**Background**

A maker of humanoid wrists, fingers and necks and of small arms needs a flat, coaxial reducer that sits between a frameless motor and the moving link. The joint has no room for a separate link bearing. The customer supplies motor, brake, encoder and housing.

**Goals**

- Reduction 50:1, endless rotation both ways.
- Output torque: 1.6 N m rated, 3.1 N m at each start and stop, 6.1 N m for a moment.
- Input speed up to 8,500 rpm.
- Backlash at the output: 30 arcseconds at most.
- Carry the moving link alone, with a tilting moment of 3 N m.
- Height 12.5 mm at most; mass 70 g at most.
- 5,000 units a year.

**Constraints**

- Motor: a hollow shaft, 7 mm outside, with the joint's cables inside it. The host's bearings hold the shaft radially and axially. The input needs a 7 H7 bore, with four M1.6 threads and four 1.8 mm holes alternating on a 10 mm circle.
- Fixed link, on the input side: 30 h7 pilot, eight M1.6 screws on a 26 mm circle, four 2 mm dowels on a 27 mm circle.
- Moving link: 40 h7 pilot; on a 36 mm circle, eight M2 cap screws from the input side or eight M2 screws from the rear, alternating. A spigot on the link, 30.6 mm across and 0.8 mm long, enters from the rear.
- No screw head may stand proud of a mounting face.
- The host's housing encloses the input face and the rear. Grease must not escape through the gap between the fixed and the moving side.

---

**What the joint asks for**

Thirty arcseconds at a tooth radius of 10.36 mm is 1.5 µm. At 6.1 N m the teeth there carry 6,100 / 10.36 = 589 N. The 26 mm and 36 mm screw circles leave little room for a bearing between them.

**Decisions**

1. **Strain wave gearing.** A planetary train needs two stages for 50:1, and 0.02 mm of running clearance in the last mesh alone would be about 400 arcseconds. An oval cam that bends a thin gear into a rigid one gives the ratio in one stage: 100 / (102 - 100) = 50.

2. **A hat, not a cup.** A cup's floor turns inward, so its screws would stand around the 7 mm shaft at about 5 mm radius. Eight M1.6 screws at 500 N hold 8 × 500 × 0.15 × 5 mm = 3.0 N m there by friction, half of what is needed. The hat's diaphragm runs outward to a rim under the 36 mm circle. Its eight screws on 35.6 mm hold 8 × 500 × 0.15 × 17.8 mm = 10.7 N m.

3. **Tooth size and lift.** Module 0.2 puts the flexspline's tips at 20.6 mm, which leaves 0.95 mm of wall between the circular spline's roots and its 23 mm spigot. The wave lifts the flexspline by 0.17 mm. The teeth then engage 0.18 mm on the long axis and clear by 0.16 mm on the short one.

4. **A wall that survives the wave.** The wall reverses twice a turn, about a million times an hour at 8,500 rpm, so fatigue governs. Under the teeth it is 0.2 mm: 3 × 0.17 × 210,000 × 0.1 / 9.9² = 109 MPa of plain bending, before the notch effect of the roots. Twice the wall would double that. The barrel is 0.13 mm. The diaphragm thins to 0.08 mm at its waist, so that it hinges; torsional shear there at 6.1 N m is 6,100 / (2π × 12² × 0.08) = 84 MPa. Both gears and the cam are tempered 42CrMo4.

5. **One crossed roller row.** The outer ring has 4.2 mm of height between the rim's seat and the seal's shoulder. Two vees, each 1.92 mm wide at the land, would leave 0.36 mm for all the lands. One row of rollers at alternating 45 degrees takes load in every direction. Sixty-two rollers of 1.5 mm fill 93.0 mm of the 94.9 mm pitch circle, and an even count keeps the alternation. At 3 N m of tilt the worst roller carries about 18 N: 3,000 / (π × 15.1²) = 4.2 N/mm, over 3.06 mm of circle, divided by sin 45°.

6. **Grooves ground into the structural rings.** From the M1.6 threads to the M2 threads there is 3.2 mm of radius, and the two vees take 2.1 mm. A bearing with rings of its own does not fit. The three race pieces are 100Cr6, hardened to 60 HRC.

7. **A split inner race.** A loading plug in the outer ring would leave a seam in the track. Here the inner race parts in the plane of the rollers: they are laid on the rear race, and the inner ring closes the vee. Eight screws clamp the split with 4,000 N. At 3 N m the peak pull on one screw's share is 4.2 × 11.9 mm = 50 N. It acts 2.2 mm outside the middle of the 2.3 mm wide split face, so at the outer edge it counts as 50 × (1 + 6 × 2.2 / 2.3) = 337 N. The screws stand 0.1 mm inside the middle and press there with 500 × (1 - 6 × 0.1 / 2.3) = 370 N, which leaves 33 N for the preload of the graded rollers, not counted yet.

8. **Wave generator.** A bought flexible ball bearing, 14.4 × 19.6 × 3 mm with 19 balls, is pressed on a cam of 14.755 × 14.055 mm. The motor's shaft locates the cam, so the unit saves the height of an input bearing. The ideal input torque is 6.1 / 50 = 0.12 N m; four M1.6 screws on the 10 mm circle hold 4 × 500 × 0.15 × 5 mm = 1.5 N m.

9. **Torque on the fixed side.** Four black screws hold the circular spline until installation, and only to 4 × 500 × 0.15 × 13 mm = 3.9 N m. In service the torque passes from the circular spline straight into the fixed link: the host's eight screws hold 7.8 N m there by friction, and four dowels back them.

10. **Seal.** An NBR lip in a steel case fills the gap between outer ring and inner ring, captive under the circular spline's flange. It rubs at 0.25 m/s at 170 rpm of output.

**Height, from the rear**

Rim 1.5, spigot and diaphragm 0.8, room for the diaphragm 0.3, rear race 2.2, inner ring 3.75, circular spline flange 2.5: 11.05 mm.

**Making 5,000 a year**

- Rings: turned from tube, drilled and tapped soft, hardened, then ground. The grooves need grinding however the blank is made, so forging tools would save little.
- Circular spline: turned from bar. Its teeth run right through, so a broach can cut them.
- Flexspline: turned, hobbed on a mandrel while the rear is still solid, thinned last, then tumbled bright. The barrel lies 0.07 mm under the tooth roots, so the hob runs out freely.
- Cam: turned, with oval and bore finished in one set-up.
- Seal: case turned and phosphated; rubber moulded onto it.
- Bought: rollers, wave bearing, twenty M1.6 screws with locking patches, lithium grease of NLGI grade 2.

The gears are gauged over pins and paired to 0.001 mm of backlash.

**Putting it together**

1. Set the rear race and the outer ring in a stepped nest.
2. Lay the rollers into the greased vee: all that lean one way, then the crossed ones.
3. Lower the inner ring and fit the eight race screws from the rear.
4. Press in the seal, over the inner ring's cone.
5. Pass the flexspline through from the rear and fit the eight rim screws.
6. Lower the circular spline and fit its four screws. The round flexspline's tips stand 0.01 mm outside the spline's, so its open end is squeezed slightly.
7. Press the wave bearing on the cam, grease it, and ease it in while turning.

For service, the wave generator lifts out of the input face. The race screws can be reached once the flexspline is off. A bearing rebuild takes a new seal.

The reducer has no cables. The joint's cables run inside the motor's shaft, in a guard tube of the host's, because the shaft turns at motor speed.

**Check against the brief**

- Ratio 50:1, endless: met.
- Height: met, 11.05 mm of 12.5 mm.
- Mass: met, specified at 61 g at most. As drawn: outer ring 23, gears 13, inner ring and rear race 12, cam 3, the rest 5, about 56 g of 70 g.
- Interfaces and sunk heads: met. The rim and race screw heads lie 0.1 mm below their faces, those of the circular spline's four screws 0.2 mm.
- Tilt of 3 N m: not shown yet, and to be tested. The split has about a tenth of its clamping in hand, and the rollers' preload uses some of that. The preload must go into the sum before release; if the split then opens, it needs more clamping.
- Backlash: 0.001 / 10.36 rad = 20 arcseconds if pairing holds; to be tested.
- 1.6 N m rated: to be tested for life.
- 3.1 N m: to be tested. I estimate 400 MPa reversing at the worst tooth root, on top of a steady load, where the polished steel endures about 460. That limit is for pure reversal, so the steady stress has to be worked in before any margin can be claimed. The first life test runs at this torque.
- 6.1 N m: the screws hold, and so does the diaphragm in plain shear, by the sums above. The skin of the tooth roots is estimated just over yield, a miss that stays open: the roots need a larger fillet than 0.08 mm or a stronger steel, then a new sum; to be tested.
- 8,500 rpm: to be tested for heating.
- Grease retention between the links: to be tested.
- 5,000 a year: the processes suit it, and only the seal needs a mould, but cycle times and the yield of the pairing are still to be worked out.

**Weak spots**

- Thrust from the wave generator lifts the diaphragm by an estimated 0.25 mm of its 0.3 mm of room. The wave adds 0.07 mm, 0.32 mm in all, so it can rub on the rear race. The room must grow; the height limit leaves 1.45 mm.
- The outer ring is 0.35 mm thick between each screw pocket and the seal's seat, and 0.1 mm at the bevelled top edge. First rings must show that this survives hardening and the seal's press; if not, the pockets must shrink.
- The gear does not lock itself; the host brings any brake.
- The input face and the rear have no seals and rely on the housing.

design.py (build123d, millimetres) builds the pieces and their assembly, and ends with product, the parts list, where each made piece names the folder of its shop programs. Its other words: bodies: what moves as one, the first standing still; joins: how the copies of a body hold; joints: a tree, each at 0 in the pose drawn; flexible: thin and springy; couples: gears, screws, belts and cables; order: each copy with the way it comes from, and how far; show: about six seconds of the product at work; stands: false if it is held, hung or bolted down; mounted: what a wall, door or bench holds; hosted: borne by the machine named in part_of; bends: pressed aside as the other moves; part_of: the larger machine; in_place: wound, tied or threaded where it sits; yearly: how many are made in a year; spec: the ratings, loads, sizes and flows of such a product.

FILE: design.py
"""Ultra-flat hat-type strain wave reducer, size 8, 50 : 1, with its own crossed roller output bearing."""

import math

from build123d import *


# ---- The unit
UNIT_D = 40.0  # pilot 40 h7 of the outer ring and the rim
UNIT_H = 11.05
EDGE = 0.25  # chamfer on outside edges
LEAD = 0.3  # lead-in of bores and seats
BREAK = 0.15  # chamfer on hole mouths and small edges
NICK = 0.1  # chamfer on thin edges and round pockets
PILOT_PLAY = 0.005  # on the diameter of a spigot, which is turned to gauge in one chucking with its gear's bore
DRILL_POINT = 140

# ---- Threads, ISO metric coarse
M1_6, M1_6_PITCH, M1_6_CORE, M1_6_CLEAR, M1_6_MOUTH = 1.6, 0.35, 1.25, 1.8, 2.0
M2, M2_PITCH, M2_CORE, M2_CLEAR, M2_MOUTH = 2.0, 0.4, 1.6, 2.2, 2.5
TAP_DEPTH = 3.3  # blind M1.6: 3 of full thread and the tap's lead
CORE_DEPTH = 4.0

# ---- Gearing: the flexspline falls back two teeth for each turn of the cam
MODULE = 0.2
FLEX_TEETH = 100
SPLINE_TEETH = FLEX_TEETH + 2
RATIO = FLEX_TEETH / (SPLINE_TEETH - FLEX_TEETH)
WAVE = 0.85 * MODULE  # lift of the flexspline over the balls; the short barrel flares, so it is 0.14 at the inner end of the teeth and 0.2 at the open end
HOB_PASSES = 2  # involute flanks, cut by a hob of twice the pitch that takes every second gap in each pass
HOB_MODULE, HOB_TEETH = MODULE * HOB_PASSES, FLEX_TEETH // HOB_PASSES
PRESSURE_ANGLE, SHIFT = 20, 1.25  # over the balls these flanks slide flat on the circular spline's, from 8 to 30 degrees off the long axis
FLEX_ROOT_D = HOB_MODULE * (HOB_TEETH + 2 * SHIFT - 2.5)
ROOT_FILLET = 0.08  # on a wall of 0.2 the wave reverses 270 MPa here at the open end
CROWN_ANGLE = 0.35  # each flank falls away from the plane of the balls, 0.009 at the ends, so that the flared teeth bear along their length
FLEX_TIP_D = 20.6  # bent, the teeth engage 0.18 deep on the long axis and clear by 0.16 on the short one
SPLINE_TIP_D = 20.58
SPLINE_ROOT_D = 21.1
GAUGE_D, GAUGE_GAP, FLANK_ANGLE = 20.72, 0.231, 22  # the circular spline's gap; the gears are gauged over pins and paired to 0.001 of backlash
ENTRY_D, ENTRY_RELIEF = 20.64, 0.006  # inside the gauge circle its flanks fall away gently, so that an entering tooth takes up its load by degrees
TIP_RELIEF = 0.04  # of its flanks at the tips: entering tips pass 0.025 clear
GEAR_TOP = 10.8  # open end of the flexspline, wave bearing and cam

# ---- Flexspline: origin on its rear face
RIM_H = 1.5
RECESS_D, RECESS_LAND = 30.6, 0.9  # rear pilot 30.6 +0.02/0, for a spigot 0.8 long
UNDERCUT_D, UNDERCUT_Z, UNDERCUT_FILLET = 31.6, 1.6, 0.3  # behind that pilot, to widen the diaphragm
RIM_SPIGOT_D, RIM_SPIGOT_H, SPIGOT_FILLET = 32.6, 0.8, 0.2
BARREL_WALL = 0.13  # 0.64 % of the pitch diameter; the knee and both ends of the diaphragm keep this wall
DIAPHRAGM_WALL = 0.08  # +-0.005 at its waist, the hinge that lets the barrel flare
WAIST_FROM_D, WAIST_TO_D, WAIST_TAPER = 24.0, 28.0, 1.4  # the diaphragm thickens toward knee and rim, where the wave generator's thrust bends it most
KNEE_R = 0.5  # between barrel and diaphragm: the wave reverses 250 MPa (von Mises) here; the polished steel endures about 460
FLEX_BORE = 19.6
BAND_W, BAND_TAPER = 2.8, 0.5  # tooth band and its run-in; the barrel lies under the roots, so the hob runs out freely
DIAPHRAGM_TOP = RIM_H + RIM_SPIGOT_H
DIAPHRAGM_UNDER = DIAPHRAGM_TOP - BARREL_WALL
RIM_SCREWS, RIM_SCREW_PCD = 8, 35.6

# ---- Outer ring: origin on its rear face, which stands on the rim
RING_TOP = 9.0
RING_H = RING_TOP - RIM_H
RING_PCD, RING_HOLES = 36.0, 8  # eight M2, and eight 2.2 in pockets between them
POCKET_ANGLE = 180 / RING_HOLES
POCKET_W, POCKET_FLOOR = 4.2, 4.5
RIM_SCREW_ANGLE = POCKET_ANGLE / 2
RING_SEAT_DEPTH = RIM_SPIGOT_H + 0.2  # takes the rim's spigot
SEAL_SEAT_D = 31.1
SEAL_Z = 6.7  # shoulder under the seal

# ---- Crossed roller bearing, full complement, its inner ring split in the plane of the rollers; graded rollers set its preload
ROLLER_D, ROLLER_L, ROLLER_EDGE = 1.5, 1.45, 0.1
ROLLERS, RACE_D, RACE_Z = 62, 30.2, 4.8
RACE_GAP = 0.2  # between the lands of the two rings
RELIEF_W = 0.4  # grinding relief at the bottom of the outer ring's vee
VEE = ROLLER_D / math.sqrt(2)  # from the pitch circle to the bottom of a vee
FLANK = VEE - RACE_GAP / 2  # from the bottom of a vee to its land
RING_BORE = RACE_D + RACE_GAP

# ---- Circular spline: origin on the underside of its flange
SPLINE_D, SPLINE_H = 30.0, 2.5  # pilot 30 h7
SPLINE_Z = UNIT_H - SPLINE_H
SPLINE_ANGLE = 13.5  # of the first dowel hole
SPLINE_PCD, SPLINE_HOLES, SPLINE_HOLE_ANGLE = 26.0, 8, 22.5
DOWEL_D, DOWEL_PCD, DOWELS = 2.0, 27.0, 4  # 2 +0.012/0
NOTCHES, NOTCH_ANGLE, NOTCH_W, NOTCH_DEPTH = 4, 45, 3.1, 1.4
TOOTH_BEVEL_D, TOOTH_BEVEL_H = 21.4, 0.25
SPLINE_SPIGOT_H = 1.35

# ---- Inner ring, with the upper flank of the inner vee: origin on its split face
INNER_H = SPLINE_Z - RACE_Z
INNER_D = RACE_D - RACE_GAP
INNER_BORE = 23.0  # takes the spigots of circular spline and rear race
INNER_MOUTH = M1_6_MOUTH - BREAK  # of its threads, which stand close to the seal's land
LAND_D, LAND_Z = 28.5, 6.7  # the seal's lip runs here
LAND_LEAD_R, LAND_LEAD_H = 0.2, 0.6  # a cone that starts inside the free lip and opens it

# ---- Rear race, with the lower flank: origin on its rear face
DIAPHRAGM_ROOM = 0.3  # the diaphragm waves 0.07 up and down, and the wave generator's thrust lifts it
REAR_Z = DIAPHRAGM_TOP + DIAPHRAGM_ROOM
REAR_H = RACE_Z - REAR_Z
REAR_BORE, REAR_SPIGOT_H = 21.4, 2.0  # the flexspline's teeth pass through
RACE_SCREWS, RACE_SCREW_PCD = 8, 25.6
RACE_SCREW_ANGLE = SPLINE_HOLE_ANGLE / 2
# Through threads of the inner ring: for the robot's screws, the spline screws and the race screws
INNER_THREADS = ((SPLINE_PCD, SPLINE_HOLES, SPLINE_HOLE_ANGLE), (SPLINE_PCD, NOTCHES, NOTCH_ANGLE), (RACE_SCREW_PCD, RACE_SCREWS, RACE_SCREW_ANGLE))

# ---- Lip seal, bonded into a steel case: origin on the case's lower face
SEAL_H, CASE_WALL = 1.7, 0.32  # captive under the circular spline's flange
CASE_PRESS = 0.05  # on the diameter, steel in steel
HEEL_D, HEEL_H = 28.8, 0.85  # the ring of rubber that the lip hangs from
LIP_Z, LIP_T, LIP_ROOT = 0.28, 0.3, 0.6  # height of the sealing edge; the lip's thickness there and at the heel
LIP_SQUEEZE = 0.15  # lip and heel swing out by this on the radius: 3.3 N in all, and 0.014 N m of drag when greased

# ---- Wave bearing, mean diameters: origin in the plane of its balls
BEARING_BORE, BEARING_W = 14.4, 3.0
INNER_RACE_D, OUTER_RACE_BORE = 15.4, 18.8
BALL_D, BALLS, GROOVE_R = 2.0, 19, 1.03  # the balls stand close, so that the thin race backs the loaded teeth evenly
BALL_PCD = (BEARING_BORE + FLEX_BORE) / 2
BEARING_PLAY = 0.01  # radial play as bought; the cam's press takes half of it
RACE_PLAY = 0.005  # of the outer race in the flexspline
BEARING_Z = GEAR_TOP - BEARING_W / 2
CAGE_W, CAGE_FROM, CAGE_TO, POCKET_PLAY = 1.0, -1.45, 0.5, 0.06
GREASE_FROM, GREASE_TO, GREASE_MOUND_R = -1.2, 1.3, 1.48

# ---- Cam hub: origin on its rear face, long axis along x
CAM_H = 3.7
CAM_Z = GEAR_TOP - CAM_H
CAM_ANGLE = -14.4  # of its long axis, where a flexspline tooth faces a gap
CAM_BORE = 7.0  # 7 H7 for the motor's hollow shaft
CAM_PCD, CAM_HOLES = 10.0, 4  # four M1.6, and four 1.8 between them
CAM_HOLE_ANGLE = 180 / CAM_HOLES
CAM_PRESS = 0.005  # on the diameter, by pairing with the bearing: 73 MPa in the thin race, which the oval keeps from turning
CAM_LIFT = WAVE + (BEARING_PLAY - CAM_PRESS + RACE_PLAY) / 2
SHOULDER_D, SHOULDER_H = 15.4, CAM_H - BEARING_W

# ---- Screws, M1.6 with a cross recess
PAN_D, PAN_H, PAN_ROUND = 2.9, 1.2, 0.5
PAN_L = 3.5
LOW_D, LOW_H, LOW_ROUND, LOW_L = 2.8, 0.5, 0.2, 3.5  # low head of the rim screws and race screws
LOW_SEAT_D, LOW_SEAT_H = 3.1, 0.6  # flat counterbores, so that the spigots alone do the centring
CROSS_D, CROSS_W, CROSS_DEPTH, CROSS_CORE = 1.8, 0.45, 0.8, 0.75

DOWN = (Align.CENTER, Align.CENTER, Align.MAX)
UP = (Align.CENTER, Align.CENTER, Align.MIN)


def polar(radius, angle):
    return radius * math.cos(math.radians(angle)), radius * math.sin(math.radians(angle))


def oval(mean_d):
    """Half axes of a ring of this diameter as the cam bends it."""
    return mean_d / 2 + CAM_LIFT, mean_d / 2 - CAM_LIFT


def on_oval(mean_d, angle):
    a, b = oval(mean_d)
    return polar(a, angle)[0], polar(b, angle)[1]


BALL_PLACES = [on_oval(BALL_PCD, 360 * k / BALLS) for k in range(BALLS)]


def vee_groove(z):
    """The outer raceway's section, going up."""
    land, floor = RING_BORE / 2, RACE_D / 2 + VEE
    neck = floor - RELIEF_W / 2
    return [(land, z - FLANK), (neck, z - RELIEF_W / 2), (floor, z - RELIEF_W / 2), (floor, z + RELIEF_W / 2), (neck, z + RELIEF_W / 2), (land, z + FLANK)]


def point_of(d):
    """Length of a drill's point."""
    return d / 2 / math.tan(math.radians(DRILL_POINT / 2))


def blind_thread():
    """What drill, countersink and M1.6 tap take out, from z = 0 down."""
    core, tap, mouth = M1_6_CORE / 2, M1_6 / 2, M1_6_MOUTH / 2
    with BuildPart(mode=Mode.PRIVATE) as hole:
        with BuildSketch(Plane.XZ):
            Polygon((0, -CORE_DEPTH - point_of(M1_6_CORE)), (core, -CORE_DEPTH), (core, -TAP_DEPTH), (tap, -TAP_DEPTH),
                    (tap, tap - mouth), (mouth, 0), (0, 0), align=None)
        revolve(axis=Axis.Z)
    return hole.part


def open_pocket(width, depth):
    """What an end mill takes out from z = 0 down: round about the origin, open toward +x, its top edge broken."""
    with BuildPart(mode=Mode.PRIVATE) as pocket:
        with BuildSketch(Plane.XY.offset(-depth)):
            with Locations((width / 2, 0)):
                SlotCenterToCenter(width, width)
        extrude(amount=depth - NICK)
        extrude(pocket.faces().sort_by(Axis.Z)[-1], amount=2 * NICK, taper=-45)
    return pocket.part


def make_outer_ring():
    """Outer race of the output bearing, and the flange that the robot's link is bolted to."""
    r, seat, bore, seal = UNIT_D / 2, RIM_SPIGOT_D / 2, RING_BORE / 2, SEAL_SEAT_D / 2
    thread = blind_thread()
    pocket = open_pocket(POCKET_W, RING_H - POCKET_FLOOR)
    with BuildPart() as ring:
        with BuildSketch(Plane.XZ):
            Polygon((seat + LEAD, 0), (r - BREAK, 0), (r, BREAK), (r, RING_H - EDGE), (r - EDGE, RING_H),
                    (seal + BREAK, RING_H), (seal, RING_H - LEAD), (seal, SEAL_Z - RIM_H), (bore, SEAL_Z - RIM_H),
                    *vee_groove(RACE_Z - RIM_H)[::-1],
                    (bore, RING_SEAT_DEPTH + LEAD), (bore + LEAD, RING_SEAT_DEPTH), (seat, RING_SEAT_DEPTH), (seat, LEAD), align=None)
        revolve(axis=Axis.Z)
        # Open pockets for the heads of M2 cap screws
        with Locations((0, 0, RING_H)), PolarLocations(RING_PCD / 2, RING_HOLES, POCKET_ANGLE):
            add(pocket, mode=Mode.SUBTRACT)
        with Locations((0, 0, POCKET_FLOOR)), PolarLocations(RING_PCD / 2, RING_HOLES, POCKET_ANGLE):
            CounterSinkHole(M2_CLEAR / 2, M2_CLEAR / 2 + BREAK, counter_sink_angle=90)
        with Locations((0, 0, RING_H)), PolarLocations(RING_PCD / 2, RING_HOLES):
            CounterSinkHole(M2 / 2, M2_MOUTH / 2, counter_sink_angle=90)
        # Threads of the rim screws
        with PolarLocations(RIM_SCREW_PCD / 2, RIM_SCREWS, RIM_SCREW_ANGLE):
            add(thread, rotation=(180, 0, 0), mode=Mode.SUBTRACT)
    return ring.part


def make_inner_ring():
    """Upper half of the output bearing's inner race, with the threads under the circular spline"""
    r, bore, land, step = INNER_D / 2, INNER_BORE / 2, LAND_D / 2, LAND_Z - RACE_Z
    with BuildPart() as ring:
        with BuildSketch(Plane.XZ):
            Polygon((bore + EDGE, 0), (r - FLANK, 0), (r, FLANK), (r, step - BREAK), (r - BREAK, step), (land, step),
                    (land, INNER_H - LAND_LEAD_H), (land - LAND_LEAD_R, INNER_H), (bore + EDGE, INNER_H), (bore, INNER_H - EDGE), (bore, EDGE), align=None)
        revolve(axis=Axis.Z)
        for pcd, count, angle in INNER_THREADS:
            with Locations((0, 0, INNER_H)), PolarLocations(pcd / 2, count, angle):
                CounterSinkHole(M1_6 / 2, INNER_MOUTH / 2, counter_sink_angle=90)
    return ring.part


def make_rear_race():
    """Lower half of the inner race: the rollers are laid on its flank before the inner ring closes the vee, so the track has no seam"""
    r, bore, spigot, top = INNER_D / 2, REAR_BORE / 2, (INNER_BORE - PILOT_PLAY) / 2, REAR_H + REAR_SPIGOT_H
    with BuildPart() as race:
        with BuildSketch(Plane.XZ):
            Polygon((bore + BREAK, 0), (r - LEAD, 0), (r, LEAD), (r, REAR_H - FLANK), (r - FLANK, REAR_H), (spigot, REAR_H),
                    (spigot, top - LEAD), (spigot - LEAD, top), (bore + BREAK, top), (bore, top - BREAK), (bore, BREAK), align=None)
        revolve(axis=Axis.Z)
        with PolarLocations(RACE_SCREW_PCD / 2, RACE_SCREWS, RACE_SCREW_ANGLE), Locations(Rot(180, 0, 0)):
            CounterBoreHole(M1_6_CLEAR / 2, LOW_SEAT_D / 2, LOW_SEAT_H)
    return race.part


def make_roller():
    with BuildPart() as roller:
        Cylinder(ROLLER_D / 2, ROLLER_L)
        chamfer(roller.edges().filter_by(GeomType.CIRCLE), ROLLER_EDGE)
    return roller.part


def case_section():
    """From the top of its bore, down the inside and up the outside."""
    out = (SEAL_SEAT_D + CASE_PRESS) / 2
    return [(out - CASE_WALL, SEAL_H), (out - CASE_WALL, 0), (out - NICK, 0), (out, LEAD), (out, SEAL_H)]


def make_seal_case():
    """Pressed into the outer ring, down to the shoulder"""
    with BuildPart() as case:
        with BuildSketch(Plane.XZ):
            Polygon(*case_section(), align=None)
        revolve(axis=Axis.Z)
    return case.part


def seal_section():
    """From the top of the heel down to the sealing edge, round the lip's end and up its back, then along the case."""
    heel, edge, under, bond = HEEL_D / 2, LAND_D / 2 - LIP_SQUEEZE, SEAL_H - HEEL_H, case_section()[0][0]
    lean = math.atan2(heel - edge, under - LIP_Z)
    return [(heel, SEAL_H), (heel, under), (edge, LIP_Z), (edge + LIP_T * math.cos(lean), LIP_Z - LIP_T * math.sin(lean)),
            (heel + LIP_ROOT, under), (bond, under), (bond, SEAL_H)]


def make_lip_seal():
    """Moulded onto its case; the thin lip points at the grease"""
    with BuildPart() as seal:
        with BuildSketch(Plane.XZ):
            Polygon(*seal_section(), align=None)
        revolve(axis=Axis.Z)
    return seal.part


def flex_gap_angle(radius):
    """Half the angle of a flexspline tooth gap at this radius."""
    pressure = math.radians(PRESSURE_ANGLE)
    here = math.acos(HOB_MODULE * HOB_TEETH / 2 * math.cos(pressure) / radius)
    tooth = (math.pi / 2 + 2 * SHIFT * math.tan(pressure)) / HOB_TEETH + math.tan(pressure) - pressure - math.tan(here) + here
    return 180 / HOB_TEETH - math.degrees(tooth)


def flex_gap(z):
    """A tooth gap's section at this height, on the x axis: narrowest over the balls."""
    root, crown = FLEX_ROOT_D / 2, abs(z - BEARING_Z) * math.tan(math.radians(CROWN_ANGLE))
    radii = (root, (root + FLEX_TIP_D / 2) / 2, FLEX_TIP_D / 2 + NICK / 2)
    left, right = ([polar(q, side * (flex_gap_angle(q) + math.degrees(crown / root))) for q in radii] for side in (1, -1))
    with BuildSketch(Plane.XY.offset(z), mode=Mode.PRIVATE) as gap:
        with BuildLine():
            ThreePointArc(right)
            Line(right[-1], left[-1])
            ThreePointArc(left[::-1])
            ThreePointArc(left[0], (root, 0), right[0])
        make_face()
        fillet(gap.vertices().sort_by(Axis.X)[:2], ROOT_FILLET)
    return gap.sketch.face()


def diaphragm_waist():
    """The diaphragm's underside where it thins, going outward."""
    inner, outer, thin = WAIST_FROM_D / 2, WAIST_TO_D / 2, DIAPHRAGM_TOP - DIAPHRAGM_WALL
    return [(inner - WAIST_TAPER, DIAPHRAGM_UNDER), (inner, thin), (outer, thin), (outer + WAIST_TAPER, DIAPHRAGM_UNDER)]


def make_flexspline():
    """The hat. It is drawn round, as it is machined, with the oval wave bearing WAVE into its wall:
    fitted, its open end springs out that far on the long axis, into mesh, and in on the short one"""
    r, recess, undercut, spigot = UNIT_D / 2, RECESS_D / 2, UNDERCUT_D / 2, (RIM_SPIGOT_D - PILOT_PLAY) / 2
    bore, barrel, tip = FLEX_BORE / 2, FLEX_BORE / 2 + BARREL_WALL, FLEX_TIP_D / 2
    under, band = DIAPHRAGM_UNDER, GEAR_TOP - BAND_W
    sections = [flex_gap(z) for z in (band - BAND_TAPER, BEARING_Z, GEAR_TOP + NICK)]
    with BuildPart(mode=Mode.PRIVATE) as gap:
        loft(sections, ruled=True)
    with BuildPart() as hat:
        with BuildSketch(Plane.XZ) as section:
            Polygon((recess + LEAD, 0), (r - EDGE, 0), (r, EDGE), (r, RIM_H - EDGE), (r - EDGE, RIM_H),
                    (spigot, RIM_H), (spigot, DIAPHRAGM_TOP - NICK), (spigot - NICK, DIAPHRAGM_TOP),
                    (barrel, DIAPHRAGM_TOP), (barrel, band - BAND_TAPER), (tip, band), (tip, GEAR_TOP - NICK), (tip - NICK, GEAR_TOP),
                    (bore + NICK, GEAR_TOP), (bore, GEAR_TOP - LEAD), (bore, under), *diaphragm_waist(),
                    (undercut, under), (undercut, UNDERCUT_Z), (recess, RECESS_LAND), (recess, LEAD), align=None)
            for x, z, radius in ((barrel, DIAPHRAGM_TOP, KNEE_R), (bore, under, KNEE_R + BARREL_WALL),
                                 (undercut, under, UNDERCUT_FILLET), (spigot, RIM_H, SPIGOT_FILLET)):
                fillet(section.vertices().sort_by_distance((x, z, 0))[0], radius)
        revolve(axis=Axis.Z)
        # Tooth gaps; a tooth stands on the x axis
        with PolarLocations(0, FLEX_TEETH, 180 / FLEX_TEETH):
            add(gap.part, mode=Mode.SUBTRACT)
        # A hole under each hole and thread of the outer ring, and seats for the rim screws
        with PolarLocations(RING_PCD / 2, 2 * RING_HOLES), Locations(Rot(180, 0, 0)):
            CounterSinkHole(M2_CLEAR / 2, M2_CLEAR / 2 + BREAK, counter_sink_angle=90)
        with PolarLocations(RIM_SCREW_PCD / 2, RIM_SCREWS, RIM_SCREW_ANGLE), Locations(Rot(180, 0, 0)):
            CounterBoreHole(M1_6_CLEAR / 2, LOW_SEAT_D / 2, LOW_SEAT_H)
    return hat.part


def spline_outline():
    """The toothed hole of the circular spline; a gap lies on the cam's long axis."""
    flank = []
    for d, relief in ((SPLINE_TIP_D, TIP_RELIEF), (ENTRY_D, ENTRY_RELIEF), (GAUGE_D, 0), (SPLINE_ROOT_D, 0)):
        half = GAUGE_GAP / 2 + (GAUGE_D - d) / 2 * math.tan(math.radians(FLANK_ANGLE)) + relief
        flank.append((d / 2, math.degrees(2 * half / d)))
    corners = [(r, -a) for r, a in flank] + flank[::-1]
    return [polar(r, CAM_ANGLE - SPLINE_ANGLE + 360 * k / SPLINE_TEETH + a) for k in range(SPLINE_TEETH) for r, a in corners]


def make_circular_spline():
    """The rigid internal gear, with the pilot, bolt holes and dowel holes for the robot's other link."""
    r, spigot, tip = SPLINE_D / 2, (INNER_BORE - PILOT_PLAY) / 2, SPLINE_TIP_D / 2
    notch = open_pocket(NOTCH_W, NOTCH_DEPTH)
    with BuildPart() as spline:
        with BuildSketch(Plane.XZ):
            Polygon((tip + BREAK, -SPLINE_SPIGOT_H), (spigot - LEAD, -SPLINE_SPIGOT_H), (spigot, LEAD - SPLINE_SPIGOT_H), (spigot, 0),
                    (r - BREAK, 0), (r, BREAK), (r, SPLINE_H - EDGE), (r - EDGE, SPLINE_H),
                    (TOOTH_BEVEL_D / 2, SPLINE_H), (tip, SPLINE_H - TOOTH_BEVEL_H), (tip, BREAK - SPLINE_SPIGOT_H), align=None)
        revolve(axis=Axis.Z)
        with BuildSketch():
            Polygon(*spline_outline(), align=None)
        extrude(amount=SPLINE_H, both=True, mode=Mode.SUBTRACT)
        # Open notches that sink the spline screws below the face
        with Locations((0, 0, SPLINE_H)), PolarLocations(SPLINE_PCD / 2, NOTCHES, NOTCH_ANGLE):
            add(notch, mode=Mode.SUBTRACT)
            Hole(M1_6_CLEAR / 2)
        with Locations((0, 0, SPLINE_H)), PolarLocations(SPLINE_PCD / 2, SPLINE_HOLES, SPLINE_HOLE_ANGLE):
            CounterSinkHole(M1_6_CLEAR / 2, M1_6_CLEAR / 2 + BREAK, counter_sink_angle=90)
        with Locations((0, 0, SPLINE_H)), PolarLocations(DOWEL_PCD / 2, DOWELS):
            CounterSinkHole(DOWEL_D / 2, DOWEL_D / 2 + BREAK, counter_sink_angle=90)
    return spline.part


def make_cam_hub():
    """The oval cam; the wave bearing is pressed down onto its shoulder."""
    with BuildPart() as cam:
        Cylinder(SHOULDER_D / 2, SHOULDER_H, align=UP)
        chamfer(cam.edges().sort_by(Axis.Z)[0], BREAK)
        with BuildSketch(Plane.XY.offset(SHOULDER_H)):
            Ellipse(*oval(BEARING_BORE + CAM_PRESS))
        extrude(amount=BEARING_W)
        chamfer(cam.edges().sort_by(Axis.Z)[-1], EDGE)
        with Locations((0, 0, CAM_H)):
            CounterSinkHole(CAM_BORE / 2, CAM_BORE / 2 + EDGE, counter_sink_angle=90)
        Cone(CAM_BORE / 2 + EDGE, CAM_BORE / 2, EDGE, align=UP, mode=Mode.SUBTRACT)
        with Locations((0, 0, CAM_H)), PolarLocations(CAM_PCD / 2, CAM_HOLES):
            CounterSinkHole(M1_6 / 2, M1_6_MOUTH / 2, counter_sink_angle=90)
        with Locations((0, 0, CAM_H)), PolarLocations(CAM_PCD / 2, CAM_HOLES, CAM_HOLE_ANGLE):
            CounterSinkHole(M1_6_CLEAR / 2, M1_6_CLEAR / 2 + BREAK, counter_sink_angle=90)
    return cam.part


def wave_race(bore, outside, track):
    """A race as the cam bends it; track is the circle through the centre of its groove."""
    with BuildPart() as race:
        with BuildSketch():
            Ellipse(*oval(outside))
            Ellipse(*oval(bore), mode=Mode.SUBTRACT)
        extrude(amount=BEARING_W / 2, both=True)
        chamfer(race.edges().filter_by(GeomType.ELLIPSE), NICK)
        with BuildLine() as path:
            EllipticalCenterArc((0, 0), *oval(track), start_angle=0, arc_size=360)
        with BuildSketch(Plane.XZ):
            with Locations((oval(track)[0], 0)):
                Circle(GROOVE_R)
        sweep(path=path.line, is_frenet=True, mode=Mode.SUBTRACT)
    return race.part


def make_wave_inner_race():
    return wave_race(BEARING_BORE, INNER_RACE_D, BALL_PCD - BALL_D + 2 * GROOVE_R)


def make_wave_outer_race():
    return wave_race(OUTER_RACE_BORE, FLEX_BORE - RACE_PLAY, BALL_PCD + BALL_D + BEARING_PLAY - 2 * GROOVE_R)


def make_wave_ball():
    with BuildPart() as ball:
        Sphere(BALL_D / 2)
    return ball.part


def make_wave_cage():
    """A crown that snaps over the balls from the rear"""
    with BuildPart() as cage:
        with BuildSketch(Plane.XY.offset(CAGE_FROM)):
            Ellipse(*oval(BALL_PCD + CAGE_W))
            Ellipse(*oval(BALL_PCD - CAGE_W), mode=Mode.SUBTRACT)
        extrude(amount=CAGE_TO - CAGE_FROM)
        with Locations(*BALL_PLACES):
            Sphere((BALL_D + POCKET_PLAY) / 2, mode=Mode.SUBTRACT)
    return cage.part


def make_grease():
    """The fill round cage and balls, heaped over each ball."""
    with BuildPart() as grease:
        with Locations(*BALL_PLACES):
            Sphere(GREASE_MOUND_R)
        Cylinder(FLEX_BORE, GREASE_TO, align=UP)
        Cylinder(FLEX_BORE, BEARING_W, align=DOWN)
        with BuildSketch(Plane.XY.offset(GREASE_FROM)):
            Ellipse(*oval(OUTER_RACE_BORE))
            Ellipse(*oval(INNER_RACE_D), mode=Mode.SUBTRACT)
        extrude(amount=BEARING_W, mode=Mode.INTERSECT)
        with BuildSketch(Plane.XY.offset(CAGE_FROM)):
            Ellipse(*oval(BALL_PCD + CAGE_W))
            Ellipse(*oval(BALL_PCD - CAGE_W), mode=Mode.SUBTRACT)
        extrude(amount=CAGE_TO - CAGE_FROM, mode=Mode.SUBTRACT)
        with Locations(*BALL_PLACES):
            Sphere(BALL_D / 2, mode=Mode.SUBTRACT)
    return grease.part


def cross_recess():
    """From z = 0 down."""
    with BuildPart(mode=Mode.PRIVATE) as recess:
        with BuildSketch():
            Rectangle(CROSS_D, CROSS_W)
            Rectangle(CROSS_W, CROSS_D)
            Rectangle(CROSS_CORE, CROSS_CORE, rotation=45)
        extrude(amount=-CROSS_DEPTH)
        Cone(CROSS_CORE / 2, CROSS_D / 2, CROSS_DEPTH, align=DOWN, mode=Mode.INTERSECT)
    return recess.part


def pan_screw(head_d, head_h, rounding, length):
    """Origin under its head."""
    recess = cross_recess()
    with BuildPart() as screw:
        Cylinder(head_d / 2, head_h, align=UP)
        fillet(screw.edges().sort_by(Axis.Z)[-1], rounding)
        Cylinder(M1_6 / 2, length, align=DOWN)
        chamfer(screw.edges().sort_by(Axis.Z)[0], BREAK)
        with Locations((0, 0, head_h)):
            add(recess, mode=Mode.SUBTRACT)
    return screw.part


def make_spline_screw():
    return pan_screw(PAN_D, PAN_H, PAN_ROUND, PAN_L)


def make_rim_screw():
    return pan_screw(LOW_D, LOW_H, LOW_ROUND, LOW_L)


def make_race_screw():
    return make_rim_screw()


ROLLER_PITCH = 360 / ROLLERS
SPLINE_SCREW_ANGLES = [SPLINE_ANGLE + NOTCH_ANGLE + 360 * k / NOTCHES for k in range(NOTCHES)]
RACE_SCREW_ANGLES = [SPLINE_ANGLE + RACE_SCREW_ANGLE + 360 * k / RACE_SCREWS for k in range(RACE_SCREWS)]
RIM_SCREW_ANGLES = [RIM_SCREW_ANGLE + 360 * k / RIM_SCREWS for k in range(RIM_SCREWS)]

if __name__ == "__main__":
    roller, ball = make_roller(), make_wave_ball()
    spline_screw, rim_screw, race_screw = make_spline_screw(), make_rim_screw(), make_race_screw()
    held, bearing = Rot(0, 0, SPLINE_ANGLE), Location((0, 0, BEARING_Z), (0, 0, CAM_ANGLE))
    assembly = Compound(children=[
        Location((0, 0, SPLINE_Z), (0, 0, SPLINE_ANGLE)) * make_circular_spline(),  # Circular spline-1
        Location((0, 0, RACE_Z), (0, 0, SPLINE_ANGLE)) * make_inner_ring(),  # Inner ring-1
        Location((0, 0, REAR_Z), (0, 0, SPLINE_ANGLE)) * make_rear_race(),  # Rear race-1
        *[Location((*polar(RACE_SCREW_PCD / 2, a), REAR_Z + LOW_SEAT_H), (180, 0, 0)) * race_screw for a in RACE_SCREW_ANGLES],  # Race screw
        *[held * Rot(0, 0, k * ROLLER_PITCH) * Location((RACE_D / 2, 0, RACE_Z), (0, 45 * (-1) ** k, 0)) * roller for k in range(ROLLERS)],  # Roller
        *[Location((*polar(SPLINE_PCD / 2, a), UNIT_H - NOTCH_DEPTH), (0, 0, a)) * spline_screw for a in SPLINE_SCREW_ANGLES],  # Spline screw
        Location((0, 0, RIM_H)) * make_outer_ring(),  # Outer ring-1
        Location((0, 0, SEAL_Z)) * make_seal_case(),  # Seal case-1
        Location((0, 0, SEAL_Z)) * make_lip_seal(),  # Lip seal-1
        Location((0, 0, 0)) * make_flexspline(),  # Flexspline-1
        *[Location((*polar(RIM_SCREW_PCD / 2, a), LOW_SEAT_H), (180, 0, 0)) * rim_screw for a in RIM_SCREW_ANGLES],  # Rim screw
        Location((0, 0, CAM_Z), (0, 0, CAM_ANGLE)) * make_cam_hub(),  # Cam hub-1
        bearing * make_wave_inner_race(),  # Wave inner race-1
        bearing * make_wave_outer_race(),  # Wave outer race-1
        *[bearing * Location(place) * ball for place in BALL_PLACES],  # Wave ball
        bearing * make_wave_cage(),  # Wave cage-1
        bearing * make_grease(),  # Grease-1
    ])


def copies(name, count):
    return [f"{name}-{k + 1}" for k in range(count)]


def male(length):
    return [{"male": True, "d": M1_6, "pitch": M1_6_PITCH, "from": [0, 0, 0], "to": [0, 0, -length]}]


def roller_way(k):
    """Out of its place: up the rear race's flank, then straight up."""
    return [[*polar(-ROLLER_D, SPLINE_ANGLE + k * ROLLER_PITCH), ROLLER_D], [0, 0, 8]]


WAVE_BEARING = f"flexible ball bearing 14.4 x 19.6 x 3, {BALLS} balls, radial play 0.01, for a size 8 wave generator"
WAVE_BEARING_PARTS = ["Wave inner race-1", "Wave outer race-1", "Wave cage-1", *copies("Wave ball", BALLS)]
LOW_SCREW = "low pan head screw M1.6 x 3.5, class 8.8, cross recess, head 2.8 x 0.5, with locking patch"

product = {
    "name": "Ultra-flat strain wave reducer, size 8, 50 to 1",
    "yearly": 5000,
    "part_of": "robot joint",
    "stands": False,
    "mounted": ["Circular spline-1"],
    "pieces": {
        "Circular spline": {"folder": "circular_spline", "material": "alloy steel 42CrMo4", "finish": "bright steel"},
        "Inner ring": {"folder": "inner_ring", "material": "bearing steel 100Cr6", "finish": "bright steel"},
        "Rear race": {"folder": "rear_race", "material": "bearing steel 100Cr6", "finish": "bright steel"},
        "Outer ring": {"folder": "outer_ring", "material": "bearing steel 100Cr6", "finish": "blackened steel"},
        "Seal case": {"folder": "seal_case", "material": "mild steel S235", "finish": "blackened steel"},
        "Lip seal": {"folder": "lip_seal", "material": "rubber NBR", "finish": "black rubber"},
        "Flexspline": {"folder": "flexspline", "material": "alloy steel 42CrMo4", "finish": "bright steel", "flexible": True},
        "Cam hub": {"folder": "cam_hub", "material": "alloy steel 42CrMo4", "finish": "bright steel"},
        "Roller": {"bought": "bearing roller 1.5 x 1.45, hardened and ground, graded", "material": "bearing steel 100Cr6", "finish": "bright steel"},
        "Spline screw": {"bought": "small pan head screw M1.6 x 3.5, cross recess, head 2.9 x 1.2, with locking patch", "material": "steel", "finish": "blackened steel", "threads": male(PAN_L)},
        "Rim screw": {"bought": LOW_SCREW, "material": "steel", "finish": "blackened steel", "threads": male(LOW_L)},
        "Race screw": {"bought": LOW_SCREW, "material": "steel", "finish": "blackened steel", "threads": male(LOW_L)},
        "Wave inner race": {"bought": WAVE_BEARING, "material": "bearing steel 100Cr6", "finish": "bright steel"},
        "Wave outer race": {"bought": WAVE_BEARING, "material": "bearing steel 100Cr6", "finish": "bright steel"},
        "Wave ball": {"bought": WAVE_BEARING, "material": "bearing steel 100Cr6", "finish": "bright steel"},
        "Wave cage": {"bought": WAVE_BEARING, "material": "PA6", "finish": "#e6dfc4 plastic"},
        # Only the fill of the wave bearing is drawn; teeth, rollers and lip are greased too
        "Grease": {"bought": "strain wave gear grease, lithium soap, NLGI 2", "material": "grease", "finish": "#c2c02a plastic", "grams": 0.1},
    },
    # The wave bearing's oval goes round with the cam, so it is one body with the cam; in truth its outer race turns with the flexspline,
    # and balls, cage and crossed rollers each orbit at about half their bearing's speed
    "bodies": {
        "held side": ["Circular spline-1", "Inner ring-1", "Rear race-1", *copies("Race screw", RACE_SCREWS), *copies("Spline screw", NOTCHES), *copies("Roller", ROLLERS)],
        "output": ["Outer ring-1", "Seal case-1", "Lip seal-1", "Flexspline-1", *copies("Rim screw", RIM_SCREWS)],
        "wave generator": ["Cam hub-1", *WAVE_BEARING_PARTS, "Grease-1"],
    },
    "joins": [
        ["Seal case-1", "Outer ring-1", "press"],
        ["Lip seal-1", "Seal case-1", "overmould"],
        ["Wave inner race-1", "Cam hub-1", "press"],
    ],
    "joints": [
        # The motor's shaft centres the cam and sets its depth.
        {"name": "input", "type": "hinge", "on": "held side", "moves": "wave generator", "at": [0, 0, BEARING_Z], "axis": [0, 0, 1], "hosted": True},
        {"name": "output", "type": "hinge", "on": "held side", "moves": "output", "at": [0, 0, RACE_Z], "axis": [0, 0, 1]},
    ],
    # Circular spline held: (100 - 102) / 100 turns of the output for one of the cam. The unit is passive: no motor, brake, encoder or cable.
    # The race drives the flexspline by bending it; the teeth that set the ratio are those of flexspline and circular spline
    "couples": [{"follows": "output", "drive": "input", "ratio": -1 / RATIO, "between": ["Flexspline-1", "Wave outer race-1"]}],
    "bends": [["Flexspline-1", "Wave outer race-1"]],
    "order": [
        # A stepped nest, open under the race screws, holds rear race and outer ring level and centred.
        {"put": ["Rear race-1"]},
        {"put": ["Outer ring-1"], "from": [0, 0, 1], "travel": 12},
        # A suction tip lays the rollers into the greased, open vee: all that lean one way, then the crossed ones between them.
        *[{"put": [f"Roller-{k + 1}"], "path": roller_way(k)} for first in (1, 0) for k in range(first, ROLLERS, 2)],
        {"put": ["Inner ring-1"], "from": [0, 0, 1], "travel": 8},
        {"put": copies("Race screw", RACE_SCREWS), "from": [0, 0, -1], "travel": 8},
        {"group": "seal", "steps": [{"put": ["Seal case-1"]}, {"put": ["Lip seal-1"], "from": [0, 0, -1], "travel": 4}]},
        {"put": ["@seal"], "from": [0, 0, 1], "travel": 6},
        {"put": ["Flexspline-1"], "from": [0, 0, -1], "travel": 14},
        {"put": copies("Rim screw", RIM_SCREWS), "from": [0, 0, -1], "travel": 8},
        {"put": ["Circular spline-1"], "from": [0, 0, 1], "travel": 8},
        {"put": copies("Spline screw", NOTCHES), "from": [0, 0, 1], "travel": 8},
        {"group": "wave generator", "steps": [
            {"put": ["Cam hub-1"]},
            {"put": WAVE_BEARING_PARTS, "from": [0, 0, 1], "travel": 6},
            {"put": ["Grease-1"], "in_place": "poured"},  # dispensed through a needle
        ]},
        {"put": ["@wave generator"], "from": [0, 0, 1], "travel": 8},  # eased in while it is turned
    ],
    "show": [
        {"move": {"input": 360}, "seconds": 1.5},
        {"move": {"input": 90 * RATIO}, "seconds": 4.5, "steady": True},
    ],
    "spec": {
        "size": [UNIT_D, UNIT_D, UNIT_H],
        "grams": 61,
        "mates": [["Outer ring-1", "PCD 36"], ["Flexspline-1", "PCD 36"], ["Circular spline-1", "PCD 26"], ["Cam hub-1", "PCD 10"]],
        # Rated 1.6 N m, 3.1 at start and stop, 6.1 for a moment; 8,500 rpm at the input. The robot's screws and dowels take it from the circular spline.
        # Where the link is screwed to the outer ring alone, the rim screws pass it on: 8 x 500 N x 0.15 x 17.8 mm = 10.7 N m.
        "loads": [{"joint": "output", "newton_metres": 6.1}],
    },
}
